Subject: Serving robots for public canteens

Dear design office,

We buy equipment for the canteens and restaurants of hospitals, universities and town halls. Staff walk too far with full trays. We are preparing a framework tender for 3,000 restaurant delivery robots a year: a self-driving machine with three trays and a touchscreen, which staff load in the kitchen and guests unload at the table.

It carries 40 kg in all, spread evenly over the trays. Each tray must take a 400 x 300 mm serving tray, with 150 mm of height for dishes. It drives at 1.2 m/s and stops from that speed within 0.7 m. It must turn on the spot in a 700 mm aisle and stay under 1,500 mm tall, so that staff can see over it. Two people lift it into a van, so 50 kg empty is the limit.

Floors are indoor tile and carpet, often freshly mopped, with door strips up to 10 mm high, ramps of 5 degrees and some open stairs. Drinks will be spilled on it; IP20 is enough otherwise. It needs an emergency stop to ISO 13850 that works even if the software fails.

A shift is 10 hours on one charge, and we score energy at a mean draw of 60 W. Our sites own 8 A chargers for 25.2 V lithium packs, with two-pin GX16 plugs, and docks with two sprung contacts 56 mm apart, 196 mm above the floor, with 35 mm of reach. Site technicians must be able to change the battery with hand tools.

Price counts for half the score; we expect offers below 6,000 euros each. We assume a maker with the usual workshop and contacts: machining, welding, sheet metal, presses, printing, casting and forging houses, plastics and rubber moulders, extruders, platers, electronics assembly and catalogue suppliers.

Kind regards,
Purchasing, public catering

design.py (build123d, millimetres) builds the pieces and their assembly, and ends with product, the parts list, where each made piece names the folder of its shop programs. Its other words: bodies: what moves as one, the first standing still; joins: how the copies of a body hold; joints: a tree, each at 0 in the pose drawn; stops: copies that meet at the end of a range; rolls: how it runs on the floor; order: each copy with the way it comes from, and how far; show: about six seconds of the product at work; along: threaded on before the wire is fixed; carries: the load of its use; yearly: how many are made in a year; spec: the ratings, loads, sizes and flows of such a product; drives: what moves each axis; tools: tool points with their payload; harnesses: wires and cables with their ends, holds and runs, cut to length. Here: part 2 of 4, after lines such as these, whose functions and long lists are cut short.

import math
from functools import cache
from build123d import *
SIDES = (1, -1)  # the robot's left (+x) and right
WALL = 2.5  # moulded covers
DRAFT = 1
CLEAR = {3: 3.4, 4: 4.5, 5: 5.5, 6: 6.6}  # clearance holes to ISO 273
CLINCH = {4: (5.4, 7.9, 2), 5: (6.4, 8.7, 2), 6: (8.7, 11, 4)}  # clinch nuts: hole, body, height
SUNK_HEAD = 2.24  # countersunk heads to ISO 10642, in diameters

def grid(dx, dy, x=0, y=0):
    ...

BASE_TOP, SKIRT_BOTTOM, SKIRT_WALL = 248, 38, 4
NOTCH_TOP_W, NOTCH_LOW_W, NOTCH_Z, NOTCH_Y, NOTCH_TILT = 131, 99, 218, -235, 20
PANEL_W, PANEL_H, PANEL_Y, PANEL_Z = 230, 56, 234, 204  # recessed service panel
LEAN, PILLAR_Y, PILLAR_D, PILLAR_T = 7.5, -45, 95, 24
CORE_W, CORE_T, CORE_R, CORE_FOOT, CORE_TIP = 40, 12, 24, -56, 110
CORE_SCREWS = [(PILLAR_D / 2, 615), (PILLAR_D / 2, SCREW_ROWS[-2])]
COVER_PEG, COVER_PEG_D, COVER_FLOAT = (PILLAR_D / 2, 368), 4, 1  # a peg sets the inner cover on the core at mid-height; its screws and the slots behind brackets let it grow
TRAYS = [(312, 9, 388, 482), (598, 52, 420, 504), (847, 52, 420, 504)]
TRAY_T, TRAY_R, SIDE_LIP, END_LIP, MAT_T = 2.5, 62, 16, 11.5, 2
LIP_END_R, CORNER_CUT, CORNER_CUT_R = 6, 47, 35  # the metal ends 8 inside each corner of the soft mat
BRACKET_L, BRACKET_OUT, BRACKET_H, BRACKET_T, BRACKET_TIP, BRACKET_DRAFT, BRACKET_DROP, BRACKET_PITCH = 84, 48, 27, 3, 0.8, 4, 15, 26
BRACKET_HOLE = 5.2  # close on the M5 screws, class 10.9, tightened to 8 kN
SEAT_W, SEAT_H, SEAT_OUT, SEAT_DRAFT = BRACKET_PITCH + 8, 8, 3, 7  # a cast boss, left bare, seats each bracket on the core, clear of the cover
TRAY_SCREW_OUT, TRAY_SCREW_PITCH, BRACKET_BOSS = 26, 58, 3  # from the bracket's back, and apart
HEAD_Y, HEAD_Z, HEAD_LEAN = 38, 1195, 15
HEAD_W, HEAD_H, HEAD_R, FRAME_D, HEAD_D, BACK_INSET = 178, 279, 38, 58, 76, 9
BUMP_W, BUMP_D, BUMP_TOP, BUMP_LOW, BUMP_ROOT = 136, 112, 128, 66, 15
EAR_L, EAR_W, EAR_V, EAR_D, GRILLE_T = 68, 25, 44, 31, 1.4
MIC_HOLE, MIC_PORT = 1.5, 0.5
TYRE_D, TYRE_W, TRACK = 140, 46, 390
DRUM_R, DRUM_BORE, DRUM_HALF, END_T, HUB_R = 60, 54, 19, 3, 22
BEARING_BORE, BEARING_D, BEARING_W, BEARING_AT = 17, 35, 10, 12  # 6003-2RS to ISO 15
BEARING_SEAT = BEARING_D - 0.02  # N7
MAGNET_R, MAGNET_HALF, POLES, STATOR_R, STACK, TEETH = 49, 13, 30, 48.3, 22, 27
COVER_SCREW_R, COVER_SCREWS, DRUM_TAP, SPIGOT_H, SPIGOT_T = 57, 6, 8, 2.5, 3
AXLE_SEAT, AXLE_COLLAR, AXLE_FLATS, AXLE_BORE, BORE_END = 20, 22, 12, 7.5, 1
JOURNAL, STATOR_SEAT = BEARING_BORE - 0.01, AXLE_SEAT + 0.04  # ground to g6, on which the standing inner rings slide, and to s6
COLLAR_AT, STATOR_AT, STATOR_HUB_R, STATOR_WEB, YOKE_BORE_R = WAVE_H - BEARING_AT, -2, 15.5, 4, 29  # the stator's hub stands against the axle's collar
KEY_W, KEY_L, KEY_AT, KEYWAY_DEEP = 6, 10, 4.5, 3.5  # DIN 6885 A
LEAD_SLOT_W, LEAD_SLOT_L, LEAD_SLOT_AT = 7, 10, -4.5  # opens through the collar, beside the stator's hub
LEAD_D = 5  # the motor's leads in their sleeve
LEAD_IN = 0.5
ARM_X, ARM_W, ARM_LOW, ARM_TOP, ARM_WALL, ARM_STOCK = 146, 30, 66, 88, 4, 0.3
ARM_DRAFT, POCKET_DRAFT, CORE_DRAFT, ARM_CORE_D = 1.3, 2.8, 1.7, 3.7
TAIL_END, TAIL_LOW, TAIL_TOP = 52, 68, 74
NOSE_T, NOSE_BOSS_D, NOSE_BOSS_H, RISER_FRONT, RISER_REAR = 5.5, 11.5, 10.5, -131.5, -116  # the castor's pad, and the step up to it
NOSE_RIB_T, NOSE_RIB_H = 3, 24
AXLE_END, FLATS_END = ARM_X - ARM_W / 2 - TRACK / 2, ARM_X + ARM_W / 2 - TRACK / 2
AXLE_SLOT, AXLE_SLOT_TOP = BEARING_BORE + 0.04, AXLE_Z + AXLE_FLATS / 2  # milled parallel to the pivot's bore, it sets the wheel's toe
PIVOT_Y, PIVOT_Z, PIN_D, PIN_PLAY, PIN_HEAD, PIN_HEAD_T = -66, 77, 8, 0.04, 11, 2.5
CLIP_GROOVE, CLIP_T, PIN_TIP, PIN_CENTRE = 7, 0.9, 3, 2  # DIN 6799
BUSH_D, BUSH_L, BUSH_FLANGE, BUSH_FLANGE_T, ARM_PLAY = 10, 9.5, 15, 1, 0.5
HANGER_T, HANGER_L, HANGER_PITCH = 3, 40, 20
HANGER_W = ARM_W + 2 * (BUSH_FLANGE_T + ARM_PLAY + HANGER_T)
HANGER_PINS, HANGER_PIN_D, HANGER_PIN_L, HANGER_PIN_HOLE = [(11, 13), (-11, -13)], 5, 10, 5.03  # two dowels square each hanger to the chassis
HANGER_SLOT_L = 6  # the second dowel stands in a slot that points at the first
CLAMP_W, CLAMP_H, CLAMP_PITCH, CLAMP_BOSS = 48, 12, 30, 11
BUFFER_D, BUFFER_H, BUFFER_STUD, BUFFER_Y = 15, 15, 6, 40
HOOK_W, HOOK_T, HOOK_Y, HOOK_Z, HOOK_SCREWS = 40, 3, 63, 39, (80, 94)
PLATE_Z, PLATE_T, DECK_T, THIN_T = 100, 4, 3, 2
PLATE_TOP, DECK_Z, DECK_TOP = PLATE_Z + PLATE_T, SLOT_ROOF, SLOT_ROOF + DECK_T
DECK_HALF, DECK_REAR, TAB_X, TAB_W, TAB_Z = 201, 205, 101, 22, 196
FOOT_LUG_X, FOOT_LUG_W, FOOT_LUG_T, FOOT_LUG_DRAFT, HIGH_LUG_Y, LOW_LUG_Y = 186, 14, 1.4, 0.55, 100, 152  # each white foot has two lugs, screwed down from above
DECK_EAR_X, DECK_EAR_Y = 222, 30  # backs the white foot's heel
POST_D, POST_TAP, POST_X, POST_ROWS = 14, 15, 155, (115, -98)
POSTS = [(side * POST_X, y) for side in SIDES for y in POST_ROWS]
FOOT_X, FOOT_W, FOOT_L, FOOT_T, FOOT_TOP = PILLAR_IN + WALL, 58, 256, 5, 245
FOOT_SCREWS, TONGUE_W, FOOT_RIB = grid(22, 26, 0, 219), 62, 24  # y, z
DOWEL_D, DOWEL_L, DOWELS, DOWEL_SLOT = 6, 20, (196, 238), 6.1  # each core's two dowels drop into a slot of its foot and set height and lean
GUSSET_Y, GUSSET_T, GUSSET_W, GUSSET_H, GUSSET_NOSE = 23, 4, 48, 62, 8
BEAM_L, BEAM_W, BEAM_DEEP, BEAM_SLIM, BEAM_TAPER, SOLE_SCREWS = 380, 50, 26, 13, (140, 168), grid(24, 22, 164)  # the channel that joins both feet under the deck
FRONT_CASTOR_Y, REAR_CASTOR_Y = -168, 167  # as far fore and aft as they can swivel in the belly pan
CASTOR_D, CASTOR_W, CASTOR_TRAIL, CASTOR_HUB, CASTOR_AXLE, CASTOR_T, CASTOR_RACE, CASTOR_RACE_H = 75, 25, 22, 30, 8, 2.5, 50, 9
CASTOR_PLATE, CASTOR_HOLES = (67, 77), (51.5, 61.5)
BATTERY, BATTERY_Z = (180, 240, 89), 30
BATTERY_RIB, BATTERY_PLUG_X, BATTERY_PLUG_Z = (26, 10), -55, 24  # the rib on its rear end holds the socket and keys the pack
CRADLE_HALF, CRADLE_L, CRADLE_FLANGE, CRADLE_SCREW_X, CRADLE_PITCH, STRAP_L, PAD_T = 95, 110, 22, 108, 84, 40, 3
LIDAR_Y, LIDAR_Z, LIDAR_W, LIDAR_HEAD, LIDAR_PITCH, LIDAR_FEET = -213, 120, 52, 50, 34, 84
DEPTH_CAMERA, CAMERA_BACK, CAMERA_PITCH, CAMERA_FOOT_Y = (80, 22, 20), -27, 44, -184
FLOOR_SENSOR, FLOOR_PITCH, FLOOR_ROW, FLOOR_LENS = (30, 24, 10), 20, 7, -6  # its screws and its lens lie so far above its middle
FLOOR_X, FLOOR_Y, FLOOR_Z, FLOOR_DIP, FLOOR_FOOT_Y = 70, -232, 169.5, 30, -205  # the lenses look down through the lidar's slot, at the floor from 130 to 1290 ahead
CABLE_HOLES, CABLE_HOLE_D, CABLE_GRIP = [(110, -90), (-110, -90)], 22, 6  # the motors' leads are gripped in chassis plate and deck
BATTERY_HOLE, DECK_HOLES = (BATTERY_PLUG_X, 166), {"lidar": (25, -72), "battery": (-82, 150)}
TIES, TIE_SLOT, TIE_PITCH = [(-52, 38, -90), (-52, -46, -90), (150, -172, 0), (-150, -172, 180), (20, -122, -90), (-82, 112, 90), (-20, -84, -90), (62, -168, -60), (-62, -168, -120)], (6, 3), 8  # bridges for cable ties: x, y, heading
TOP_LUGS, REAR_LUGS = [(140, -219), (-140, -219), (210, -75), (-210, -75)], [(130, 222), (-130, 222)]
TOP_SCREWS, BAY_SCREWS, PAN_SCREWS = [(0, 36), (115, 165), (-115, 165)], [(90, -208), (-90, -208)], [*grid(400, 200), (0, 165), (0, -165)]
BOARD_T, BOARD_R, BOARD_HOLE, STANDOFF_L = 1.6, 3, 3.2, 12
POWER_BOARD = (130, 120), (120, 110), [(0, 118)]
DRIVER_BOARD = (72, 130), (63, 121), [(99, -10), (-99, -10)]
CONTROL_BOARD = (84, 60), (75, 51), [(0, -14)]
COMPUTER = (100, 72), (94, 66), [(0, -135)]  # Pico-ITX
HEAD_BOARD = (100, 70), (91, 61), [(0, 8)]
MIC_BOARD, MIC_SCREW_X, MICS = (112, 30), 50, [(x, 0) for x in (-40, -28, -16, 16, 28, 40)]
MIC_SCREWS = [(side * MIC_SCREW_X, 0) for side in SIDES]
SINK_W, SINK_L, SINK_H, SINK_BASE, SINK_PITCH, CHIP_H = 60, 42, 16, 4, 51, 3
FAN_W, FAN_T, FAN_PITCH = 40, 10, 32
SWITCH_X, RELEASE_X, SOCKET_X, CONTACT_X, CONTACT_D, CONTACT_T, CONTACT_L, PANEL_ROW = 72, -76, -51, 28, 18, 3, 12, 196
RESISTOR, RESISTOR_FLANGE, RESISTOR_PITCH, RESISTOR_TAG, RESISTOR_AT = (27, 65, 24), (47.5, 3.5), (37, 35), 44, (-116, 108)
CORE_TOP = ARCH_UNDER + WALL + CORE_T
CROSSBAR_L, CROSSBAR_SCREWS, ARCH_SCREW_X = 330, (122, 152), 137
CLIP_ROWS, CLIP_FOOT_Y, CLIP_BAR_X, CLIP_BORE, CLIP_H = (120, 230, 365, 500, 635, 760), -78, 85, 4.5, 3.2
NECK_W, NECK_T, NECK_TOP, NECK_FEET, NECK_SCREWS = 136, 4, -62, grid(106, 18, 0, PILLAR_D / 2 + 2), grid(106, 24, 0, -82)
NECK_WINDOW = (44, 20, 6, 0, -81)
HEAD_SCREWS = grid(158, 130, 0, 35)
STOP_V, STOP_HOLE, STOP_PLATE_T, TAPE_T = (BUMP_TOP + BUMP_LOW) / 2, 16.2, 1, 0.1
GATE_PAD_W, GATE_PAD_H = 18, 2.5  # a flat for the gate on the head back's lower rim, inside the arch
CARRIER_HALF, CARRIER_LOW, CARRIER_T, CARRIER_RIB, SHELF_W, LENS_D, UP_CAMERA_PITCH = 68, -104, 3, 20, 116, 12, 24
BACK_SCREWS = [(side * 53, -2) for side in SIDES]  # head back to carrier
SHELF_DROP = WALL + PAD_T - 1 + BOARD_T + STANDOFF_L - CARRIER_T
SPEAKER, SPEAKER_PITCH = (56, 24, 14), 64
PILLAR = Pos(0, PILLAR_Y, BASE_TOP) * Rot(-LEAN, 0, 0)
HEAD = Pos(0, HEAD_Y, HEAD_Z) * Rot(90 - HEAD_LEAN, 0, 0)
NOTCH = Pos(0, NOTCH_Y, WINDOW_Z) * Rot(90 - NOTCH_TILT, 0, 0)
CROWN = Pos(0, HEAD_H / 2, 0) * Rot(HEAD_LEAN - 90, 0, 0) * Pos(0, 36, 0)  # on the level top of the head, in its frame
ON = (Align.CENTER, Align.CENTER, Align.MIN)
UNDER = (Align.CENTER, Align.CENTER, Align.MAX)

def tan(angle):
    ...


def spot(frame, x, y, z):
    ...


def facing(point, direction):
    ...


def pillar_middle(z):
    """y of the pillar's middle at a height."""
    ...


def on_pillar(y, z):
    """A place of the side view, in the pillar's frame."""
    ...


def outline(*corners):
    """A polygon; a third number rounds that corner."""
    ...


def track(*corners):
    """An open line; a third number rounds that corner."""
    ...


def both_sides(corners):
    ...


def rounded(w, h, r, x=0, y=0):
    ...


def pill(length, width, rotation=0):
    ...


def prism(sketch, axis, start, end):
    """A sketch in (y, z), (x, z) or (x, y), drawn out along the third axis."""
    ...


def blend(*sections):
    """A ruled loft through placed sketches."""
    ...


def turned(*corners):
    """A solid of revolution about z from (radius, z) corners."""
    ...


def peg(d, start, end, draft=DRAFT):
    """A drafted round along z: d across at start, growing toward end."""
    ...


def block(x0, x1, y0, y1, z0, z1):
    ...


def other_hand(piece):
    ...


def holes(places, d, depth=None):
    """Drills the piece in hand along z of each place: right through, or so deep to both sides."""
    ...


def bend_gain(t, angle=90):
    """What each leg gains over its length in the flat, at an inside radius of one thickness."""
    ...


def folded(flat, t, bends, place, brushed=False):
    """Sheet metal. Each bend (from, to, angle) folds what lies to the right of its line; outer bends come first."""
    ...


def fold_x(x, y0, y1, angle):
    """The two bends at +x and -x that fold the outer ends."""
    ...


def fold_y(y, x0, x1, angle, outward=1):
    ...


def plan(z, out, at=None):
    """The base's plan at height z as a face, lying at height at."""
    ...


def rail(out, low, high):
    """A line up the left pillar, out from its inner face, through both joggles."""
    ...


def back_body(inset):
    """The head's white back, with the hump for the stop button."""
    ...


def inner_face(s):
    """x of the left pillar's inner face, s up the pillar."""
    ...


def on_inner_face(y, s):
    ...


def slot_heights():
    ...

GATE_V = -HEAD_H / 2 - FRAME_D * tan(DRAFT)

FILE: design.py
def make_head_back():
    with BuildPart() as back:
        add(back_body(0))
        add(back_body(WALL), mode=Mode.SUBTRACT)
        for x, y in HEAD_SCREWS:
            add((Pos(x, y) * peg(9.8, -FRAME_D - 6, -HEAD_D - 1)) & back_body(1))
            add(Pos(x, y) * peg(6.2, -FRAME_D - 8, -HEAD_D - 1), mode=Mode.SUBTRACT)
        add(block(-GATE_PAD_W / 2, GATE_PAD_W / 2, GATE_V, GATE_V + 2, -FRAME_D - GATE_PAD_H, -FRAME_D))
        holes(HEAD_SCREWS + BACK_SCREWS, CLEAR[3])
        holes(NECK_SCREWS, CLEAR[5])
        holes([(0, STOP_V)], STOP_HOLE)
        add(prism(rounded(*NECK_WINDOW), "z", -HEAD_D - 1, -FRAME_D), mode=Mode.SUBTRACT)
    return back.part


def stop_plate_outline():
    with BuildSketch() as sketch:
        RectangleRounded(BUMP_W - 5, BUMP_TOP - BUMP_LOW - 5, 12)
        Circle(STOP_HOLE / 2, mode=Mode.SUBTRACT)
    return sketch.sketch


def make_stop_plate():
    with BuildPart() as plate:
        extrude(stop_plate_outline(), amount=STOP_PLATE_T)
    return plate.part


def make_ear_grille():
    with BuildPart() as grille:
        extrude(pill(EAR_L, EAR_W), amount=GRILLE_T)
        with BuildSketch():  # spigot
            SlotOverall(EAR_L - 6.6, EAR_W - 6.6)
            SlotOverall(EAR_L - 9, EAR_W - 9, mode=Mode.SUBTRACT)
        extrude(amount=-2)
        for end in SIDES:  # chevrons
            add(prism(outline(*[(end * x, y) for x, y in ((9, 0), (19, 10.5), (21.5, 10.5), (11.5, 0), (21.5, -10.5), (19, -10.5))]), "z", 1, GRILLE_T + 0.7))
        holes([(x, y) for x in (-5, 0, 5) for y in (-5, 0, 5)] + [(end * x, y) for end in SIDES for x, y in ((17, 0), (22, 0), (27, 0), (21, 4.5), (21, -4.5))], 2.4)
    return grille.part


# ---------------------------------------------------------------- trays
def tray_screws(tray):
    z, ahead = tray[:2]
    return grid(2 * (inner_face(on_pillar(pillar_middle(z), z)[1]) + WALL - SEAT_OUT - TRAY_SCREW_OUT), TRAY_SCREW_PITCH, 0, ahead)


def tray_sheet(tray):
    width, length = tray[2:]
    gain, x, y = bend_gain(TRAY_T), width / 2 - TRAY_R - 7, length / 2 - TRAY_R - 7
    a, b = (size / 2 - 2 * TRAY_T - 1.5 for size in (width, length))
    corner = [(a, b - CORNER_CUT, CORNER_CUT_R), (a - CORNER_CUT, b, CORNER_CUT_R)]
    with BuildSketch() as flat:
        add(outline(*both_sides([(u, -v, r) for u, v, r in reversed(corner)] + corner)))
        RectangleRounded(width + 2 * SIDE_LIP - 4 * gain, 2 * y, LIP_END_R)
        RectangleRounded(2 * x, length + 2 * END_LIP - 4 * gain, LIP_END_R)
    ends = [bend for end in SIDES for bend in fold_y(end * (length / 2 - gain), -x, x, 90, end)]
    return flat.sketch, TRAY_T, ends + fold_x(width / 2 - gain, -y, y, 90), Pos()


def folded_tray(tray):
    with BuildPart() as part:
        add(folded(*tray_sheet(tray), brushed=True))
        with Locations(*from_above(tray_screws(tray), TRAY_T)):  # under the mat
            CounterSinkHole(CLEAR[3] / 2, 3 * SUNK_HEAD / 2, TRAY_T + 1, 90)
    return part.part


def make_lower_tray():
    return folded_tray(TRAYS[0])


def make_upper_tray():
    return folded_tray(TRAYS[1])


def mat_outline(tray):
    return rounded(tray[2] - 4 * TRAY_T - 3, tray[3] - 4 * TRAY_T - 3, TRAY_R - 2)


def make_lower_mat():
    with BuildPart() as mat:
        extrude(mat_outline(TRAYS[0]), amount=MAT_T)
    return mat.part


def make_upper_mat():
    with BuildPart() as mat:
        extrude(mat_outline(TRAYS[1]), amount=MAT_T)
    return mat.part


BRACKET_SLOPE = math.degrees(math.atan((BRACKET_H - BRACKET_T) / BRACKET_OUT))
BRACKET_MOUTH = Pos(0, 0, -BRACKET_H) * Rot(0, -BRACKET_SLOPE, 0)  # its open, sloping underside


def bracket_body(inset):
    """A wedge under the tray: x out from the pillar, its top at z = 0."""
    with BuildPart() as part:
        add(prism(outline((inset, -60), (inset, -inset, 1.5), (BRACKET_OUT + 10 * inset, -inset), (BRACKET_OUT + 10 * inset + 60 * tan(BRACKET_SLOPE + 3), -60)), "y", -60, 60))
        add(BRACKET_MOUTH * prism(outline(*both_sides([(BRACKET_L / 2 - inset, -inset), (BRACKET_L / 2 - inset - 40 * tan(3), 40)])), "x", -20, 90), mode=Mode.INTERSECT)
        fillet([e for e in part.edges() if abs(e.center().Y) > 1 and spot(BRACKET_MOUTH.inverse(), *e.center())[2] > 1], 1)
    return part.part


BRACKET_TAPS = [(TRAY_SCREW_OUT, side * TRAY_SCREW_PITCH / 2) for side in SIDES]


def bracket_screws(out):
    return [facing((out, side * BRACKET_PITCH / 2, -BRACKET_DROP), (1, 0, 0)) for side in SIDES]


def make_tray_bracket(drilled=True):
    with BuildPart() as bracket:
        add(bracket_body(0))
        split(bisect_by=Plane(Pos(0, 0, BRACKET_TIP - BRACKET_H) * Rot(0, BRACKET_DRAFT, 0)))
        ribs = [blend(*[Pos(0, y, z) * pill(2 * x + wide, wide) for wide, z in ((7, -BRACKET_T - BRACKET_BOSS), (12, 1 - BRACKET_T))]) for x, y in BRACKET_TAPS]
        add(bracket_body(BRACKET_T) - ribs, mode=Mode.SUBTRACT)
        add(blend(*[Plane.YZ.offset(back - SEAT_OUT) * Pos(0, -BRACKET_DROP) * pill(*[size + 2 * back * tan(SEAT_DRAFT) for size in (SEAT_W, SEAT_H)]) for back in (0, SEAT_OUT + 1)]))
        if drilled:
            holes(BRACKET_TAPS, 3)
            holes(bracket_screws(0), BRACKET_HOLE, 5)
    return bracket.part


# ---------------------------------------------------------------- frame
def core_path():
    """The middle line of the left core: up through both joggles, then inward under the arch."""
    corners = rail(WALL + CORE_T / 2, CORE_FOOT, CORE_TOP - CORE_T / 2)
    return [*corners[:-1], (*corners[-1], CORE_R), (CORE_TIP, corners[-1][1])]


def core_holes():
    """The left core's tapped holes: place and thread."""
    side = lambda y, s: on_inner_face(y, s) * Pos(0, 0, -WALL)
    top = lambda x: Pos(x, PILLAR_D / 2, CORE_TOP)
    return [*[(side(*on_pillar(pillar_middle(z) + end * BRACKET_PITCH / 2, z)), 5) for z in slot_heights() for end in SIDES],
            *[(side(*screw), 3) for screw in CORE_SCREWS], (top(ARCH_SCREW_X), 4), *[(top(x), 6) for x in CROSSBAR_SCREWS]]


def on_core_foot(points):
    """Places of the side view on the left core's inner face."""
    return [facing((FOOT_X, *on_pillar(y, z)), (-1, 0, 0)) for y, z in points]


@cache
def make_left_core():
    with BuildPart() as core:
        with BuildSketch(Plane((core_path()[0][0], PILLAR_D / 2, CORE_FOOT))):
            Rectangle(CORE_T, CORE_W)
        sweep(path=Plane.XZ.offset(-PILLAR_D / 2) * track(*core_path()))
        holes(on_core_foot(FOOT_SCREWS), CLEAR[6], CORE_T + 1)
        holes(on_core_foot([(0, z) for z in DOWELS]), DOWEL_D, CORE_T + 1)
        holes([on_inner_face(*COVER_PEG)], COVER_PEG_D, WALL + CORE_T + 1)
        for place, d in core_holes():
            holes([place], d, CORE_T + 1)
    return core.part


def make_right_core():
    return other_hand(make_left_core())


def make_crossbar():
    with BuildPart() as bar:
        with Locations((0, PILLAR_D / 2)):
            Box(CROSSBAR_L, CORE_W, CORE_T, align=ON)
        holes([(side * x, PILLAR_D / 2) for side in SIDES for x in CROSSBAR_SCREWS], CLEAR[6])
        holes(NECK_FEET, 5)
    return bar.part


def neck_sheet():
    """In the head's frame: the upright lies on the head's back, the foot folds under the crossbar."""
    angle = 90 + HEAD_LEAN - LEAN
    heel = (CORE_TOP - NECK_T - spot(PILLAR.inverse() * HEAD, 0, 0, -HEAD_D)[2]) / math.cos(math.radians(HEAD_LEAN - LEAN))
    gain, front = bend_gain(NECK_T, angle), spot(PILLAR.inverse() * HEAD, 0, heel, -HEAD_D)[1]
    along = lambda y: heel + 2 * gain - (y - front)
    with BuildSketch() as flat:
        add(outline(*both_sides([(NECK_W / 2, along((PILLAR_D + CORE_W) / 2), 5), (NECK_W / 2, NECK_TOP, 5)])))
        add(rounded(*NECK_WINDOW), mode=Mode.SUBTRACT)
        with Locations(*NECK_SCREWS):
            Circle(CLINCH[5][0] / 2, mode=Mode.SUBTRACT)
        with Locations(*[(x, along(y)) for x, y in NECK_FEET]):
            Circle(CLEAR[5] / 2, mode=Mode.SUBTRACT)
    return flat.sketch, NECK_T, fold_y(heel + gain, -NECK_W / 2, NECK_W / 2, -angle, -1), Pos(0, 0, -HEAD_D - NECK_T)


def make_neck():
    with BuildPart() as neck:
        add(folded(*neck_sheet()))
    return neck.part


SHELF = CROWN * Pos(0, 0, -SHELF_DROP)  # the top of the head carrier's shelf


def speaker_seat(side):
    return Pos(side * CARRIER_HALF, EAR_V, -EAR_D) * Rot(0, side * 90, 0) * Rot(0, 0, 90)


def carrier_sheet():
    """Inside the head: a channel that stiffens its back, with a wing for each speaker and a level shelf for microphones and camera."""
    floor, angle = WALL - HEAD_D, 90 + HEAD_LEAN
    _, v, z = SHELF.position
    reach = (z - floor) / math.cos(math.radians(HEAD_LEAN))
    top, gain, steep = v + (z - floor) * tan(HEAD_LEAN), bend_gain(CARRIER_T), bend_gain(CARRIER_T, angle)
    middle, wing = top + reach - 2 * steep, SPEAKER_PITCH / 2 + 6
    with BuildSketch() as flat:
        add(outline(*both_sides([(SHELF_W / 2, CARRIER_LOW, 6), (SHELF_W / 2, middle + 16, 4)])))
        add(rounded(2 * (CARRIER_HALF - EAR_D - floor + 12 - 2 * gain), 2 * wing, 4, y=EAR_V))
        add(rounded(2 * (CARRIER_HALF + CARRIER_RIB - 2 * gain), EAR_V - CARRIER_LOW, 4, y=(EAR_V + CARRIER_LOW) / 2))
        add(rounded(*NECK_WINDOW), mode=Mode.SUBTRACT)
        add(rounded(50, 44, 6, y=STOP_V - 4), mode=Mode.SUBTRACT)
        with Locations(*NECK_SCREWS):
            Circle(CLEAR[5] / 2, mode=Mode.SUBTRACT)
        with Locations(*grid(*HEAD_BOARD[1], *HEAD_BOARD[2][0]), (MIC_SCREW_X, middle), (-MIC_SCREW_X, middle)):
            Circle(2.1, mode=Mode.SUBTRACT)  # for clinch standoffs M3
        with Locations((0, middle)):
            Circle(LENS_D / 2 + 0.5, mode=Mode.SUBTRACT)
            with GridLocations(UP_CAMERA_PITCH, 0, 2, 1):
                Circle(CLEAR[3] / 2, mode=Mode.SUBTRACT)
    return flat.sketch, CARRIER_T, fold_y(top - steep, -SHELF_W / 2, SHELF_W / 2, angle) + fold_x(CARRIER_HALF - gain, CARRIER_LOW, EAR_V + wing, 90), Pos(0, 0, floor)


def speaker_screws():
    return [speaker_seat(side) * Pos(end * SPEAKER_PITCH / 2, 0) for side in SIDES for end in SIDES]


def make_head_carrier():
    with BuildPart() as carrier:
        add(folded(*carrier_sheet()))
        holes(speaker_screws(), 3, CARRIER_T + 1)
        holes(BACK_SCREWS, 3)
    return carrier.part


def foot_sheet():
    """The pillar's foot: its upright's outer face at x = 0, its sole at z = 0."""
    gain = bend_gain(FOOT_T)
    up = lambda z: z - DECK_TOP - 2 * gain
    rib, top = up(DECK_TOP + FOOT_RIB), up(FOOT_TOP)
    half = [(-FOOT_W, FOOT_L / 2, 6), (rib, FOOT_L / 2, 5), (rib, TONGUE_W / 2, 4), (top, TONGUE_W / 2, 4)]
    seat = up(DOWELS[0] - DOWEL_D / 2)
    with BuildSketch() as flat:
        add(outline(*half, *[(x, -y, r) for x, y, r in reversed(half)]))
        add(Pos(top, 0) * pill(2 * (top - seat), DOWEL_SLOT), mode=Mode.SUBTRACT)
        add(outline((top - 8, 0), (top + 1, -8), (top + 1, 8)), mode=Mode.SUBTRACT)  # lead-in
        with Locations(*[(x - FOOT_X, y) for x, y in [(POST_X, end * row) for row in POST_ROWS for end in SIDES] + SOLE_SCREWS]):  # one foot fits either side
            Circle(CLEAR[6] / 2, mode=Mode.SUBTRACT)
    return flat.sketch, FOOT_T, fold_x(-gain, -FOOT_L / 2, FOOT_L / 2, 90)[:1], Pos()


def foot_taps():
    return [facing((0, y, z - DECK_TOP), (1, 0, 0)) for y, z in FOOT_SCREWS]


SOLE_TAPS = [Pos(FOOT_LUG_X - FOOT_X, end * HIGH_LUG_Y, FOOT_T) for end in SIDES]


def make_pillar_foot():
    with BuildPart() as foot:
        add(folded(*foot_sheet()))
        holes(foot_taps(), 6, FOOT_T + 1)
        holes(SOLE_TAPS, 4, FOOT_T + 1)
    return foot.part


def gusset_sheet():
    """x inward from the foot's upright, y up from its sole; the corner is cut back for the bend."""
    flat = outline((FOOT_T + 1, 0), (GUSSET_W, 0), (GUSSET_W, GUSSET_NOSE, 3), (GUSSET_NOSE, GUSSET_H, 3), (0, GUSSET_H), (0, FOOT_T + 1))
    return flat, GUSSET_T, [], Pos()


def make_foot_gusset():
    with BuildPart() as gusset:
        extrude(gusset_sheet()[0], amount=GUSSET_T)
    return gusset.part


BEAM_SCREWS = [(side * x, y) for side in SIDES for x, y in SOLE_SCREWS]


def beam_sheet():
    """A channel, open downward, whose ends are shallow over the tyres."""
    gain, end = bend_gain(THIN_T), BEAM_L / 2
    deep, slim = (BEAM_W / 2 + leg - 2 * gain for leg in (BEAM_DEEP, BEAM_SLIM))
    quarter = [(BEAM_TAPER[0], deep, 10), (BEAM_TAPER[1], slim, 10), (end, slim, 3)]
    with BuildSketch() as flat:
        add(outline(*both_sides([(x, -y, r) for x, y, r in quarter] + quarter[::-1])))
        with Locations(*BEAM_SCREWS):
            Circle(CLINCH[6][0] / 2, mode=Mode.SUBTRACT)
    return flat.sketch, THIN_T, [bend for side in SIDES for bend in fold_y(side * (BEAM_W / 2 - gain), -end, end, -90, side)], Pos(0, 0, -THIN_T)


def make_cross_beam():
    with BuildPart() as beam:
        add(folded(*beam_sheet()))
    return beam.part


# ---------------------------------------------------------------- chassis
HANGER_SCREWS = [(side * ARM_X, PIVOT_Y + end * HANGER_PITCH / 2) for side in SIDES for end in SIDES]
HOOK_PLACES = [(side * ARM_X, y) for side in SIDES for y in HOOK_SCREWS]
HANGER_DOWELS = [(side * ARM_X + x, PIVOT_Y + y) for side in SIDES for x, y in HANGER_PINS]
CASTOR_SCREWS = [hole for side in SIDES for hole in grid(*CASTOR_HOLES, side * ARM_X, REAR_CASTOR_Y)]
RESISTOR_SCREWS, FOOT_SPACERS = grid(*RESISTOR_PITCH, *RESISTOR_AT), [(side * FOOT_LUG_X, HIGH_LUG_Y) for side in SIDES]
CRADLE_SCREWS, STRAP_SCREWS = grid(2 * CRADLE_SCREW_X, CRADLE_PITCH), [(side * CRADLE_SCREW_X, 0) for side in SIDES]
LIDAR_SCREWS, CAMERA_FEET = [(side * LIDAR_FEET / 2, LIDAR_Y) for side in SIDES], [(side * CAMERA_PITCH / 2, CAMERA_FOOT_Y) for side in SIDES]
BOARD_SCREWS = [hole for _, pitch, places in (POWER_BOARD, DRIVER_BOARD, CONTROL_BOARD, COMPUTER) for place in places for hole in grid(*pitch, *place)]
FLOOR_FEET = [(side * FLOOR_X + end * FLOOR_PITCH / 2, FLOOR_FOOT_Y) for side in SIDES for end in SIDES]
FLOOR_SCREWS = [(end * FLOOR_PITCH / 2, FLOOR_ROW) for end in SIDES]
PLATE_NUTS = HANGER_SCREWS + HOOK_PLACES + CASTOR_SCREWS
PLATE_TAPS = CRADLE_SCREWS + STRAP_SCREWS + LIDAR_SCREWS + BAY_SCREWS + REAR_LUGS + PAN_SCREWS + [(side * ARM_X, BUFFER_Y) for side in SIDES]
DECK_NUTS = TOP_LUGS + TOP_SCREWS + CAMERA_FEET + FLOOR_FEET + RESISTOR_SCREWS + [(side * FOOT_LUG_X, LOW_LUG_Y) for side in SIDES]


def plate_sheet():
    with BuildSketch() as flat:
        add(plan(PLATE_TOP, -6, 0))
        RectangleRounded(BATTERY[0] + 3, BATTERY[1] + 3, 5, mode=Mode.SUBTRACT)
        add(rounded(BATTERY_RIB[0] + 3, 2 * BATTERY_RIB[1] + 3, 3, BATTERY_PLUG_X, BATTERY[1] / 2), mode=Mode.SUBTRACT)
        add(rounded(LIDAR_W + 13, LIDAR_W + 4, 2, y=LIDAR_Y), mode=Mode.SUBTRACT)
        add(rounded(16, 30, 5, y=LIDAR_Y + LIDAR_W / 2), mode=Mode.SUBTRACT)  # the lidar's plug passes here
        with Locations(*PLATE_NUTS):
            Circle(CLINCH[6][0] / 2, mode=Mode.SUBTRACT)
        with GridLocations(TRACK + 40, 0, 2, 1):
            RectangleRounded(TYRE_W + 52, TYRE_D + 10, 8, mode=Mode.SUBTRACT)
        with Locations(*POSTS):
            Circle(CLEAR[6] / 2, mode=Mode.SUBTRACT)
        with GridLocations(2 * ARM_X, 0, 2, 1):  # the arms' noses rise through these
            add(outline(*both_sides(nose_corners(4))), mode=Mode.SUBTRACT)
        with Locations(*CABLE_HOLES, BATTERY_HOLE):
            Circle(CABLE_HOLE_D / 2, mode=Mode.SUBTRACT)
    return flat.sketch, PLATE_T, [], Pos()


def make_chassis_plate():
    with BuildPart() as plate:
        extrude(plate_sheet()[0], amount=PLATE_T)
        holes(PLATE_TAPS, 4)
        holes(HANGER_DOWELS, HANGER_PIN_D)
    return plate.part


def deck_sheet():
    """The deck roofs the lidar's slot, carries the boards, and has tabs for the rear band and notches for the floor sensors."""
    gain, face = bend_gain(DECK_T), PANEL_Y - WALL
    tabs = [(side * TAB_X, face + TAB_Z - DECK_Z - 2 * gain) for side in SIDES]
    with BuildSketch() as flat:
        add(plan(DECK_TOP, -SKIRT_WALL - 1, 0))
        add(outline(*both_sides([(240, -280), (240, -60), (DECK_HALF, -60, 5), (DECK_HALF, DECK_REAR, 50)])), mode=Mode.INTERSECT)
        for x, y in tabs:
            add(rounded(TAB_W, 100, 4, x, y + 9 - 50))
        add(rounded(2 * DECK_EAR_X, TAB_W, 3, y=DECK_EAR_Y))
        with Locations(*[(side * FLOOR_X, FLOOR_Y - 7) for side in SIDES]):
            RectangleRounded(FLOOR_SENSOR[0] + 4, 40, 2, mode=Mode.SUBTRACT)
        with Locations(*[Pos(x, y) * Rot(0, 0, heading) for x, y, heading in TIES]):
            with GridLocations(0, TIE_PITCH, 1, 2):
                SlotOverall(*TIE_SLOT, mode=Mode.SUBTRACT)
        for places, d in ((POSTS + BEAM_SCREWS, CLEAR[6]), (FOOT_SPACERS, CLEAR[5]), ([*CABLE_HOLES, *DECK_HOLES.values()], CABLE_HOLE_D), (BOARD_SCREWS, 4.2), (DECK_NUTS + tabs, CLINCH[4][0])):
            with Locations(*places):
                Circle(d / 2, mode=Mode.SUBTRACT)
    bends = [bend for side in SIDES for bend in fold_y(face - gain, side * TAB_X - TAB_W / 2, side * TAB_X + TAB_W / 2, 90)]
    return flat.sketch, DECK_T, bends, Pos()


def make_deck():
    with BuildPart() as deck:
        add(folded(*deck_sheet(), brushed=True))
    return deck.part


def make_deck_post():
    length = DECK_Z - PLATE_TOP
    with BuildPart() as post:
        Cylinder(POST_D / 2, length, align=ON)
        chamfer(post.edges().filter_by(GeomType.CIRCLE), LEAD_IN)
        holes([(0, 0, 0), (0, 0, length)], 6, POST_TAP)
        holes([(0, 0, 0), (0, 0, length)], 5, POST_TAP + 3)
    return post.part


def hat(half, height, flange, length, angle, crown_holes, flange_holes):
    """A hat of thin sheet, half wide outside and height high overall; holes are (x, y, diameter) as folded."""
    gain = bend_gain(THIN_T)
    first, second = half - gain, half + height - 3 * gain
    stretch = second - gain + THIN_T - half
    with BuildSketch() as flat:
        RectangleRounded(2 * (half + flange + stretch), length, 3)
        for x, y, d in crown_holes + [(x + math.copysign(stretch, x), y, d) for x, y, d in flange_holes]:
            with Locations((x, y)):
                Circle(d / 2, mode=Mode.SUBTRACT)
    return flat.sketch, THIN_T, fold_x(second, -length / 2, length / 2, -angle) + fold_x(first, -length / 2, length / 2, angle), Pos(0, 0, -THIN_T)


def cradle_sheet():
    return hat(CRADLE_HALF, PLATE_Z - BATTERY_Z + THIN_T, CRADLE_FLANGE, CRADLE_L, 90, [(side * 42, 0, 56) for side in SIDES], [(*p, CLEAR[4] + 1) for p in CRADLE_SCREWS] + [(*p, 8) for p in STRAP_SCREWS])


def make_battery_cradle():
    with BuildPart() as cradle:
        add(folded(*cradle_sheet()))
    return cradle.part


STRAP_TOP = BATTERY_Z + BATTERY[2] + PAD_T - 1 + THIN_T  # it squeezes the pad by 1


def strap_sheet():
    return hat(CRADLE_HALF, STRAP_TOP - PLATE_TOP, CRADLE_FLANGE, STRAP_L, -90, [], [(*p, CLEAR[4] + 1) for p in STRAP_SCREWS])


def make_battery_strap():
    with BuildPart() as strap:
        add(folded(*strap_sheet()))
    return strap.part


def pad_outline():
    return rounded(BATTERY[0] - 20, STRAP_L - 4, 3)


def make_battery_pad():
    with BuildPart() as pad:
        extrude(pad_outline(), amount=PAD_T)
    return pad.part


def lidar_bracket_sheet():
    return hat(LIDAR_W / 2 + 4, LIDAR_Z - PLATE_Z + THIN_T, 20, LIDAR_W, -90, [(*p, CLEAR[3]) for p in grid(LIDAR_PITCH, LIDAR_PITCH)], [(x, 0, CLEAR[4] + 0.5) for x, _ in LIDAR_SCREWS])


def make_lidar_bracket():
    with BuildPart() as bracket:
        add(folded(*lidar_bracket_sheet()))
    return bracket.part

def camera_bracket_sheet():
    angle, half = 90 + NOTCH_TILT, CAMERA_PITCH / 2 + 9
    _, y, z = spot(NOTCH, 0, 0, CAMERA_BACK)
    heel, gain = y - (z - DECK_TOP) * tan(NOTCH_TILT), bend_gain(THIN_T, angle)
    row = heel + 2 * gain - (z - DECK_TOP) / math.cos(math.radians(NOTCH_TILT))
    with BuildSketch() as flat:
        add(outline(*both_sides([(half, row - 8, 4), (half, CAMERA_FOOT_Y + 8, 4)])))
        with Locations(*CAMERA_FEET):
            Circle(CLEAR[4] / 2, mode=Mode.SUBTRACT)
        with Locations(*[(x, row) for x, _ in CAMERA_FEET]):
            Circle(CLEAR[3] / 2, mode=Mode.SUBTRACT)
    return flat.sketch, THIN_T, fold_y(heel + gain, -half, half, angle, -1), Pos()


def make_camera_bracket():
    with BuildPart() as bracket:
        add(folded(*camera_bracket_sheet()))
    return bracket.part


def floor_sensor(side):
    """On the middle of a floor sensor's back: x across, y up, z the way it looks."""
    return Pos(side * FLOOR_X, FLOOR_Y, FLOOR_Z) * Rot(90 + FLOOR_DIP, 0, 0) * Pos(0, -FLOOR_LENS, -FLOOR_SENSOR[2])


def floor_bracket_sheet():
    """An angle on the deck that leans a floor sensor forward, with a notch for its plug."""
    angle, half = 90 - FLOOR_DIP, FLOOR_SENSOR[0] / 2 + 1
    _, y, z = spot(floor_sensor(1), 0, FLOOR_ROW, 0)
    heel, gain = y + (z - DECK_TOP) * tan(FLOOR_DIP), bend_gain(THIN_T, angle)
    row = heel + 2 * gain - (z - DECK_TOP) / math.cos(math.radians(FLOOR_DIP))
    with BuildSketch() as flat:
        add(outline(*both_sides([(half, row - 5.5, 3), (half, FLOOR_FOOT_Y + 7, 3)])))
        add(rounded(10, 18, 2, y=row - 5), mode=Mode.SUBTRACT)
        for y, d in ((FLOOR_FOOT_Y, CLEAR[4]), (row, CLEAR[3])):
            with Locations(*[(x, y) for x, _ in FLOOR_SCREWS]):
                Circle(d / 2, mode=Mode.SUBTRACT)
    return flat.sketch, THIN_T, fold_y(heel + gain, -half, half, angle, -1), Pos()


def make_floor_bracket():
    with BuildPart() as bracket:
        add(folded(*floor_bracket_sheet()))
    return bracket.part


def sink_corners():
    """The heat sink's profile: a base, four fins, and two thick ribs that take the fan's screws."""
    half = [(x + dx, z) for x in (2.8, 8.4) for dx, z in ((-0.8, SINK_BASE), (-0.7, SINK_H), (0.7, SINK_H), (0.8, SINK_BASE))]
    half += [(FAN_PITCH / 2 - 3, SINK_BASE), (FAN_PITCH / 2 - 3, SINK_H), (FAN_PITCH / 2 + 3, SINK_H), (FAN_PITCH / 2 + 3, SINK_BASE), (SINK_W / 2, SINK_BASE), (SINK_W / 2, 0)]
    return both_sides(half)


def make_heat_sink():
    with BuildPart() as sink:
        add(prism(outline(*sink_corners()), "x", -SINK_L / 2, SINK_L / 2))
        holes([(0, side * SINK_PITCH / 2) for side in SIDES], CLEAR[3])
        holes(grid(FAN_PITCH, FAN_PITCH), 3)
    return sink.part


def contact_corners():
    return [(0, CONTACT_T), (CONTACT_D / 2 - 1, CONTACT_T), (CONTACT_D / 2, CONTACT_T - 1), (CONTACT_D / 2, 0), (1.9, 0), (1.9, -2), (2.5, -2), (2.5, 0.6 - CONTACT_L), (1.9, -CONTACT_L), (0, -CONTACT_L)]


def make_dock_contact():
    with BuildPart() as contact:
        revolve(Plane.XZ * outline(*contact_corners()), Axis.Z)
    return contact.part


# ---------------------------------------------------------------- suspension
NOSE_TIP, NOSE_ROOT = (FRONT_CASTOR_Y + end * (CASTOR_PLATE[0] / 2 + 1) for end in (-1, 1))
NOSE_TAPS, CLAMP_TAPS = grid(*CASTOR_HOLES[::-1], 0, FRONT_CASTOR_Y), [(0, end * CLAMP_PITCH / 2) for end in SIDES]
PIVOT = facing((0, PIVOT_Y, PIVOT_Z), (1, 0, 0))


def nose_corners(grow):
    """Half the plan of the arm's nose, from its tip back. The castor's plate lies across it."""
    wide = CASTOR_PLATE[1] / 2 + grow
    return [(wide, NOSE_TIP - 1 - grow, 5 + grow), (wide, NOSE_ROOT - 1 + grow / 2, 5 + grow), (ARM_W / 2 + grow / 2, RISER_REAR + grow, 8)]


def arm_side():
    """The arm's side view at the parting, with stock in the axle's slot and under the castor's pad."""
    stock = ARM_STOCK + ARM_W / 2 * tan(ARM_DRAFT)
    slot, roof, pad = AXLE_SLOT / 2 - stock, AXLE_SLOT_TOP - stock, PLATE_Z - ARM_STOCK - CASTOR_PLATE[1] / 2 * tan(ARM_DRAFT)
    top, crest = PLATE_Z + NOSE_T, PLATE_Z + NOSE_BOSS_H
    return outline(*both_sides([(-slot - 1.4, ARM_LOW), (-slot, ARM_LOW + 1.4), (-slot, roof, 1.5)]), (CLAMP_W / 2, ARM_LOW, 4), (CLAMP_W / 2 + 4, TAIL_LOW, 4),
                   (TAIL_END, TAIL_LOW, 2), (TAIL_END, TAIL_TOP, 2), (CLAMP_W / 2, TAIL_TOP, 4), (CLAMP_W / 2, ARM_TOP, 6),
                   (RISER_REAR, ARM_TOP, 5), (RISER_REAR - 4, crest, 8), (RISER_FRONT + 1, crest, 3), (RISER_FRONT - 0.5, top, 2.5), (NOSE_TIP, top, 1.5), (NOSE_TIP, pad),
                   (RISER_FRONT, pad, 1.5), (RISER_FRONT, ARM_TOP - 5, 10), (RISER_REAR + 3, ARM_LOW, 10))


def arm_pockets():
    """Side view of each pocket: in the riser, behind the pivot, and over the axle."""
    low, high, boss, end, slot = ARM_LOW + ARM_WALL, ARM_TOP - ARM_WALL, BUSH_D / 2 + ARM_WALL, CLAMP_W / 2 - ARM_WALL, AXLE_SLOT / 2 + ARM_WALL - 1
    front, rear, top = RISER_FRONT + ARM_WALL - 0.5, RISER_REAR - ARM_WALL + 0.5, PLATE_Z + NOSE_BOSS_H - ARM_WALL
    return [outline((PIVOT_Y - boss, low, 3), (PIVOT_Y - boss, high, 3), (rear, high, 8), (rear - 3, top, 2.2), (front, top, 2.2), (front, high, 6), (RISER_REAR + 4.5, low, 6)),
            outline((PIVOT_Y + boss, low, 3), (-CLAMP_W / 2, low, 3), (-CLAMP_W / 2, high, 3), (PIVOT_Y + boss, high, 3)),
            outline(*both_sides([(slot, AXLE_SLOT_TOP + ARM_WALL, 3), (slot, low, 3), (end, low, 3), (end, high, 3)]))]


def arm_cores():
    """The pins that core the tapped bosses from above."""
    return ([Pos(x, y, PLATE_Z) * peg(ARM_CORE_D, 1.5, NOSE_BOSS_H + 1, POCKET_DRAFT) for x, y in NOSE_TAPS]
            + [Pos(x, y) * peg(ARM_CORE_D, ARM_LOW + 3, ARM_TOP + 1, CORE_DRAFT) for x, y in CLAMP_TAPS])


def make_swing_arm(machined=True):
    core = BUSH_D / 2 - ARM_STOCK
    with BuildPart() as arm:
        extrude(Plane.YZ * arm_side(), amount=CASTOR_PLATE[1] / 2 + 1, both=True, taper=ARM_DRAFT)
        add(prism(outline(*both_sides([*nose_corners(0), (ARM_W / 2, TAIL_END + 1)])), "z", 0, DECK_Z), mode=Mode.INTERSECT)
        with Locations(*[(x, y, PLATE_Z) for x, y in NOSE_TAPS]):
            add(peg(NOSE_BOSS_D, NOSE_BOSS_H, NOSE_T / 2, POCKET_DRAFT))
        with Locations((0, 0, PLATE_Z)):  # a rib carries the pad from the riser
            add(prism(outline((NOSE_TIP + 3, NOSE_T - 1), (RISER_FRONT - 4, NOSE_RIB_H, 8), (RISER_REAR - 7, NOSE_BOSS_H - 2), (RISER_REAR - 7, NOSE_T - 1)), "x", -ARM_W, ARM_W)
                & prism(outline(*both_sides([(NOSE_RIB_T / 2 + NOSE_RIB_H * tan(POCKET_DRAFT), 0), (NOSE_RIB_T / 2, NOSE_RIB_H)])), "y", NOSE_TIP, RISER_REAR))
        for sketch in arm_pockets():
            with BuildPart(mode=Mode.SUBTRACT) as pocket:
                extrude(Plane.YZ.offset(-ARM_W / 2) * sketch, amount=(ARM_W - ARM_WALL) / 2, taper=POCKET_DRAFT)
                fillet(pocket.edges().group_by(Axis.X)[-1], 1)
                extrude(pocket.faces().sort_by(Axis.X)[0], amount=(CASTOR_PLATE[1] - ARM_W) / 2, taper=-POCKET_DRAFT)
                mirror(about=Plane.YZ)
        with Locations(*[(x, y, ARM_LOW + 1) for x, y in CLAMP_TAPS]):
            Cylinder(CLAMP_BOSS / 2, ARM_TOP - ARM_LOW - 3, align=ON)
        add(arm_cores(), mode=Mode.SUBTRACT)
        cored = [(0, ARM_W / 2), (BUSH_D / 2 + LEAD_IN, ARM_W / 2), (core, ARM_W / 2 - LEAD_IN - ARM_STOCK)]
        add(PIVOT * turned(*cored, (core - ARM_W / 2 * tan(POCKET_DRAFT), 0), *[(r, -z) for r, z in reversed(cored)]), mode=Mode.SUBTRACT)
        if machined:
            add(block(-ARM_W, ARM_W, -AXLE_SLOT / 2, AXLE_SLOT / 2, 0, AXLE_SLOT_TOP), mode=Mode.SUBTRACT)
            add(block(-50, 50, NOSE_TIP - 1, NOSE_ROOT, 0, PLATE_Z), mode=Mode.SUBTRACT)
            holes([PIVOT], BUSH_D)
            holes(NOSE_TAPS + CLAMP_TAPS, 6)
    return arm.part


def hanger_path():
    """The middle line of a U of flat bar."""
    x = (HANGER_W - HANGER_T) / 2
    return both_sides([(x, PIVOT_Z - PLATE_Z - 12), (x, -HANGER_T / 2, 1.5 * HANGER_T)])


HANGER_SLOT = Location(Plane(HANGER_PINS[1], x_dir=Vector(HANGER_PINS[0]) - Vector(HANGER_PINS[1]), z_dir=(0, 0, 1)))


def make_arm_hanger():
    with BuildPart() as hanger:
        with BuildSketch(Plane((hanger_path()[0][0], 0, hanger_path()[0][1]))):
            Rectangle(HANGER_T, HANGER_L)
        sweep(path=Plane.XZ * track(*hanger_path()))
        holes([(0, end * HANGER_PITCH / 2) for end in SIDES], CLEAR[6])
        holes(HANGER_PINS[:1], HANGER_PIN_HOLE)
        add(HANGER_SLOT * prism(pill(HANGER_SLOT_L, HANGER_PIN_HOLE), "z", -HANGER_T - 1, 1), mode=Mode.SUBTRACT)
        holes([facing((0, 0, PIVOT_Z - PLATE_Z), (1, 0, 0))], PIN_D)
    return hanger.part


def hook_sheet():
    """A Z that reaches under the arm's tail and carries the droop stop."""
    gain, half = bend_gain(HOOK_T), HOOK_W / 2
    first = HOOK_Y - HOOK_T + gain
    second = first - (PLATE_Z - HOOK_Z) + 2 * gain
    stop = second + gain - (HOOK_Y - BUFFER_Y)
    with BuildSketch() as flat:
        add(outline(*both_sides([(half, stop - 11, 5), (half, HOOK_SCREWS[1] + 10, 5)])))
        with Locations(*[(0, y) for y in HOOK_SCREWS]):
            Circle(CLEAR[6] / 2, mode=Mode.SUBTRACT)
        with Locations((0, stop)):
            Circle(CLINCH[4][0] / 2, mode=Mode.SUBTRACT)
    return flat.sketch, HOOK_T, fold_y(second, -half, half, 90, -1) + fold_y(first, -half, half, -90, -1), Pos(0, 0, -HOOK_T)


def make_stop_hook():
    with BuildPart() as hook:
        add(folded(*hook_sheet()))
    return hook.part


def make_axle_clamp():
    """A flat bar that stands clear of the arm, so that its screws squeeze the axle's flats."""
    with BuildPart() as clamp:
        Box(ARM_W, CLAMP_W, CLAMP_H, align=UNDER)
        holes(CLAMP_TAPS, CLEAR[6])
    return clamp.part


PIN_GRIP = HANGER_W + 0.7
PIN_L = PIN_GRIP + CLIP_T + PIN_TIP


def make_pivot_pin():
    with BuildPart() as pin:
        Cylinder(PIN_HEAD / 2, PIN_HEAD_T, align=UNDER)
        Cylinder((PIN_D - PIN_PLAY) / 2, PIN_L, align=ON)
        chamfer(pin.edges().sort_by(Axis.Z)[-1], LEAD_IN)
        with Locations((0, 0, PIN_L)):
            Cone(0, PIN_CENTRE / 2, PIN_CENTRE / 2, align=UNDER, mode=Mode.SUBTRACT)
        with BuildSketch(Plane.XY.offset(PIN_GRIP)):
            Circle(PIN_D)
            Circle(CLIP_GROOVE / 2, mode=Mode.SUBTRACT)
        extrude(amount=CLIP_T + 0.1, mode=Mode.SUBTRACT)
    return pin.part


# ---------------------------------------------------------------- hub motor
def axle_corners():
    r, seat, end = JOURNAL / 2, STATOR_SEAT / 2, BEARING_AT + BEARING_W
    return [(r - LEAD_IN, AXLE_END), (r, AXLE_END + LEAD_IN), (r, COLLAR_AT), (AXLE_COLLAR / 2, COLLAR_AT), (AXLE_COLLAR / 2, STATOR_AT),
            (seat, STATOR_AT), (seat, BEARING_AT - LEAD_IN), (seat - LEAD_IN, BEARING_AT), (r, BEARING_AT), (r, end - LEAD_IN), (r - LEAD_IN, end)]


def make_axle():
    with BuildPart() as axle:
        revolve(Plane.XZ * outline((0, AXLE_END), *axle_corners(), (0, BEARING_AT + BEARING_W)), Axis.Z)
        add(turned((0, AXLE_END), (AXLE_BORE / 2 + 0.75, AXLE_END), (AXLE_BORE / 2, AXLE_END + 0.75), (AXLE_BORE / 2, BORE_END), (0, BORE_END + AXLE_BORE / 2 * tan(20))), mode=Mode.SUBTRACT)
        with Locations(*[(side * (AXLE_FLATS / 2 + 5), 0, FLATS_END) for side in SIDES]):
            Box(10, 30, 50, align=UNDER, mode=Mode.SUBTRACT)
        add(prism(Pos(0, KEY_AT) * pill(KEY_L, KEY_W, 90), "x", AXLE_SEAT / 2 - KEYWAY_DEEP, 15), mode=Mode.SUBTRACT)
        add(prism(Pos(0, LEAD_SLOT_AT) * pill(LEAD_SLOT_L, LEAD_SLOT_W, 90), "x", -15, -1), mode=Mode.SUBTRACT)
    return axle.part


def bearing_boss(stock):
    """Corners from the bearing's shoulder, round its boss, to the inner face of the end wall; stock is what the casting has more."""
    r, mouth = BEARING_SEAT / 2, BEARING_AT - 0.5
    floor = BEARING_AT + BEARING_W
    seat = [(r - 2.5, floor - stock), (r - stock - 0.4, floor - stock), (r - stock + 0.1, mouth)] if stock else [(r - 2.5, floor), (r, floor), (r, mouth + LEAD_IN), (r + LEAD_IN, mouth)]
    return [(r - 2.5, floor + 1), *seat, (HUB_R, mouth), (HUB_R + 0.4, DRUM_HALF, 1.5)]


def drum_corners(stock=0):
    end, lip = DRUM_HALF + END_T, -DRUM_HALF - stock
    cast = lambda z: DRUM_BORE - 0.4 - (z + DRUM_HALF) * tan(1.6)
    bore = [(cast(lip), lip)] if stock else [(cast(MAGNET_HALF), MAGNET_HALF), (DRUM_BORE, MAGNET_HALF), (DRUM_BORE, lip + LEAD_IN), (DRUM_BORE + LEAD_IN, lip)]
    return [(0, end + 1), *bearing_boss(stock), (cast(DRUM_HALF), DRUM_HALF, 1.5), *bore, (drum_radius(lip), lip), (drum_radius(end), end),
            (HUB_R + 3, end), (HUB_R - 1, end + 3.5), (0, end + 3.5)]


def drum_radius(z):
    return DRUM_R - (z + DRUM_HALF) * tan(DRAFT)


def cover_screw_ring():
    return [(COVER_SCREW_R * math.cos(k * math.tau / COVER_SCREWS), COVER_SCREW_R * math.sin(k * math.tau / COVER_SCREWS)) for k in range(COVER_SCREWS)]


def make_rotor_drum():
    with BuildPart() as drum:
        revolve(Plane.XZ * outline(*drum_corners()), Axis.Z)
        holes([(x, y, -DRUM_HALF) for x, y in cover_screw_ring()], 3, DRUM_TAP)
        holes([(x, y, -DRUM_HALF) for x, y in cover_screw_ring()], 2.5, DRUM_TAP + 2)
    return drum.part


def end_cover_corners(stock=0):
    """Drawn like the drum's closed end; it is turned over when fitted."""
    end, spigot, tip = DRUM_HALF + END_T, DRUM_BORE - 0.03 + stock, DRUM_HALF - SPIGOT_H
    lead = [(spigot - 0.1, tip)] if stock else [(spigot - LEAD_IN, tip), (spigot, tip + LEAD_IN)]
    return [(BEARING_BORE / 2 + 0.7, end + 1), *bearing_boss(stock), (DRUM_BORE - SPIGOT_T - 0.5, DRUM_HALF, 1), (DRUM_BORE - SPIGOT_T, tip), *lead, (spigot, DRUM_HALF - stock, *[0.6] * bool(stock)),
            (DRUM_R, DRUM_HALF - stock), (DRUM_R - 0.1, end), (HUB_R + 3, end), (HUB_R - 1, end + 3.5), (BEARING_BORE / 2 + 0.5, end + 3.5)]


def make_end_cover():
    with BuildPart() as cover:
        revolve(Plane.XZ * outline(*end_cover_corners()), Axis.Z)
        holes(cover_screw_ring(), 3.2)
    return cover.part


def make_tyre():
    r, end, half = TYRE_D / 2, DRUM_HALF + END_T, TYRE_W / 2
    with BuildPart() as tyre:
        revolve(Plane.XZ * outline((DRUM_R, -DRUM_HALF), (DRUM_R + 1, -DRUM_HALF), (DRUM_R + 3, 1 - half), (r, 1 - half, 5), (r, half - 1, 5), (drum_radius(end), end)), Axis.Z)
    return tyre.part


# ---------------------------------------------------------------- circuit boards, bare
def bare_board(size, screws):
    with BuildPart() as board:
        with BuildSketch():
            RectangleRounded(*size, BOARD_R)
        extrude(amount=BOARD_T)
        holes(screws, BOARD_HOLE)
    return board.part


def make_power_board():
    return bare_board(POWER_BOARD[0], grid(*POWER_BOARD[1]))


def make_driver_board():
    return bare_board(DRIVER_BOARD[0], grid(*DRIVER_BOARD[1]))


def make_control_board():
    return bare_board(CONTROL_BOARD[0], grid(*CONTROL_BOARD[1]))


def make_head_board():
    return bare_board(HEAD_BOARD[0], grid(*HEAD_BOARD[1]))


def make_microphone_board():
    with BuildPart() as board:
        add(bare_board(MIC_BOARD, MIC_SCREWS))
        Hole(LENS_D / 2 + 0.5)
        holes(MICS, MIC_PORT)
    return board.part


def gasket_outline():
    with BuildSketch() as sketch:
        RectangleRounded(2 * MIC_SCREW_X - 9, 20, 3)
        Circle(LENS_D / 2 + 0.5, mode=Mode.SUBTRACT)
        with Locations(*MICS):
            Circle(2, mode=Mode.SUBTRACT)
    return sketch.sketch


def make_microphone_gasket():
    with BuildPart() as gasket:
        extrude(gasket_outline(), amount=PAD_T)
    return gasket.part


# ---------------------------------------------------------------- bought parts
def shank(d, length):
    return [(d / 2, 0), (d / 2, 0.12 * d - length), (0.38 * d, -length), (0, -length)]


def key_socket(across, top, depth):
    with BuildSketch() as socket:
        RegularPolygon(across / 2, 6, major_radius=False)
    return prism(socket.sketch, "z", top - depth, top + 1)


def make_button_screw(d, length):
    head, high, key = {3: (5.7, 1.65, 2), 4: (7.6, 2.2, 2.5), 5: (9.5, 2.75, 3), 6: (10.5, 3.3, 4)}[d]
    with BuildPart() as screw:
        add(turned((0, high), (0.2 * head, high), (0.38 * head, 0.65 * high), (head / 2, 0.15 * high), (head / 2, 0), *shank(d, length)))
        add(key_socket(key, high, 0.65 * high), mode=Mode.SUBTRACT)
    return screw.part


def make_sunk_screw(d, length):
    with BuildPart() as screw:
        add(turned((0, 0), (SUNK_HEAD * d / 2, 0), (d / 2, (1 - SUNK_HEAD) * d / 2), *shank(d, length)[1:]))
        add(key_socket({3: 2, 4: 2.5}[d], 0, 0.45 * d), mode=Mode.SUBTRACT)
    return screw.part


def make_tapping_screw(d, length):
    with BuildPart() as screw:
        add(turned((0, 2.4), (1.8, 2.4), (2.75, 1.4), (2.75, 0), (d / 2, 0), (d / 2, 0.8 * d - length), (0.3, -length), (0, -length)))
        with Locations(Pos(0, 0, 2.4), Pos(0, 0, 2.4) * Rot(0, 0, 90)):
            Box(3, 0.6, 2.6, mode=Mode.SUBTRACT)
    return screw.part


def make_nut(d, across, high):
    with BuildPart() as nut:
        add(key_socket(across, high - 1, high - 1))
        Hole(d / 2)
    return nut.part


def make_ring(outer, bore, high):
    with BuildPart() as ring_part:
        Cylinder(outer / 2, high, align=ON)
        if bore:
            Hole(bore / 2)
    return ring_part.part


def make_clinch_nut(d):
    hole, body, high = CLINCH[d]
    return turned((d / 2, -0.9), (hole / 2, -0.9), (hole / 2, 0), (body / 2, 0), (body / 2, high), (d / 2, high))


def make_dowel(d, length):
    with BuildPart() as dowel:
        Cylinder(d / 2, length, align=ON)
        chamfer(dowel.edges().filter_by(GeomType.CIRCLE), d / 10)
    return dowel.part


def make_spacer(length):
    with BuildPart() as spacer:
        add(key_socket(7, length - 1, length - 1))
        Cylinder(2, 6, align=UNDER)
        holes([(0, 0, length)], 4, 10)
    return spacer.part


def make_clip():
    with BuildPart() as clip:
        add(make_ring(14, CLIP_GROOVE, CLIP_T))
        add(block(0, 8, -2.9, 2.9, -1, 2), mode=Mode.SUBTRACT)
    return clip.part


def make_bush():
    return turned((PIN_D / 2 + 0.01, BUSH_FLANGE_T), (BUSH_FLANGE / 2, BUSH_FLANGE_T), (BUSH_FLANGE / 2, 0), (BUSH_D / 2, 0), (BUSH_D / 2, BUSH_FLANGE_T - BUSH_L), (PIN_D / 2 + 0.01, BUSH_FLANGE_T - BUSH_L))


def make_buffer():
    return turned((0, BUFFER_H), (BUFFER_D / 2, BUFFER_H), (BUFFER_D / 2, 0), *shank(4, BUFFER_STUD))


def make_grommet(panel):
    r = CABLE_HOLE_D / 2
    return turned((r - 2, -2, 1), (r + 1, -2, 1), (r + 1, 0), (r, 0), (r, panel), (r + 2.5, panel), (r + 2.5, panel + 2, 1), (r - 2, panel + 2, 1))


def make_strain_relief(panel):
    """Its two halves close on the cable as it snaps into its hole; drawn shut."""
    r, grip = CABLE_HOLE_D / 2, CABLE_GRIP / 2
    return turned((grip, -4, 2), (r - 1, -4), (r + 0.5, 0), (r, 0), (r, panel), (r + 2, panel), (r + 2, panel + 3, 1), (grip, panel + 3, 2))


def make_axle_grommet():
    return turned((LEAD_D / 2, 6), (AXLE_BORE / 2, 6), (AXLE_BORE / 2, 0), (5.5, 0), (5.5, -2, 1), (LEAD_D / 2, -2))  # drawn as it sits, squeezed into the bore


def make_cable_clip():
    with BuildPart() as clip:
        extrude(rounded(12, 12, 1.5), amount=0.8)
        with Locations(facing((0, 0, CLIP_H), (1, 0, 0))):
            Cylinder(CLIP_BORE / 2 + 0.8, 6)
            Cylinder(CLIP_BORE / 2, 6, mode=Mode.SUBTRACT)
    return clip.part


def make_castor_plate():
    with BuildPart() as plate:
        extrude(rounded(*CASTOR_PLATE, 6), amount=-CASTOR_T)
        holes(grid(*CASTOR_HOLES), CLEAR[6])
        race, under = CASTOR_T + 0.45 * CASTOR_RACE_H, 2 * CASTOR_T + CASTOR_RACE_H + 0.2
        add(turned((0, -CASTOR_T), (0.36 * CASTOR_RACE, -CASTOR_T), (0.46 * CASTOR_RACE, -race), (5, -race), (5, -under), (7.4, -under), (4.8, -under - 2.4), (0, -under - 2.4)))
    return plate.part


def make_castor_fork():
    top, axle = -CASTOR_T - CASTOR_RACE_H, CASTOR_D / 2 - PLATE_Z
    with BuildPart() as fork:
        add(prism(rounded(CASTOR_HUB + 2 * CASTOR_T, 200, 6, y=top - 100) - rounded(CASTOR_HUB, 200 - 2 * CASTOR_T, 3.5, y=top - 100), "y", -60, 60))
        add(prism(outline((-CASTOR_RACE / 2, top), (-CASTOR_RACE / 2, top - 9), (CASTOR_TRAIL - 4, axle - 10, 9), (CASTOR_TRAIL + 12, axle - 10, 9), (CASTOR_RACE / 2, top)), "x", -30, 30), mode=Mode.INTERSECT)
        with Locations((0, 0, top)):
            Cone(CASTOR_RACE / 2, 0.46 * CASTOR_RACE, 0.53 * CASTOR_RACE_H, align=ON)
        holes([(0, 0, top)], 10.2, 12)
        with Locations(facing((0, CASTOR_TRAIL, axle), (1, 0, 0))):
            Cylinder(CASTOR_AXLE / 2, CASTOR_HUB + 2)
        with Locations(*[facing((side * (CASTOR_HUB / 2 + CASTOR_T), CASTOR_TRAIL, axle), (side, 0, 0)) for side in SIDES]):
            Cone(7, 5, 2, align=ON)
    return fork.part


def make_castor_wheel():
    r, half, hub = CASTOR_D / 2, CASTOR_W / 2, CASTOR_HUB / 2 - 0.2
    side = [(CASTOR_AXLE / 2 + 0.1, hub), (9, hub), (10, 4), (r - 12, 4), (r - 10, half), (r, half, 4)]
    return turned(*side, *[(c[0], -c[1], *c[2:]) for c in reversed(side)])
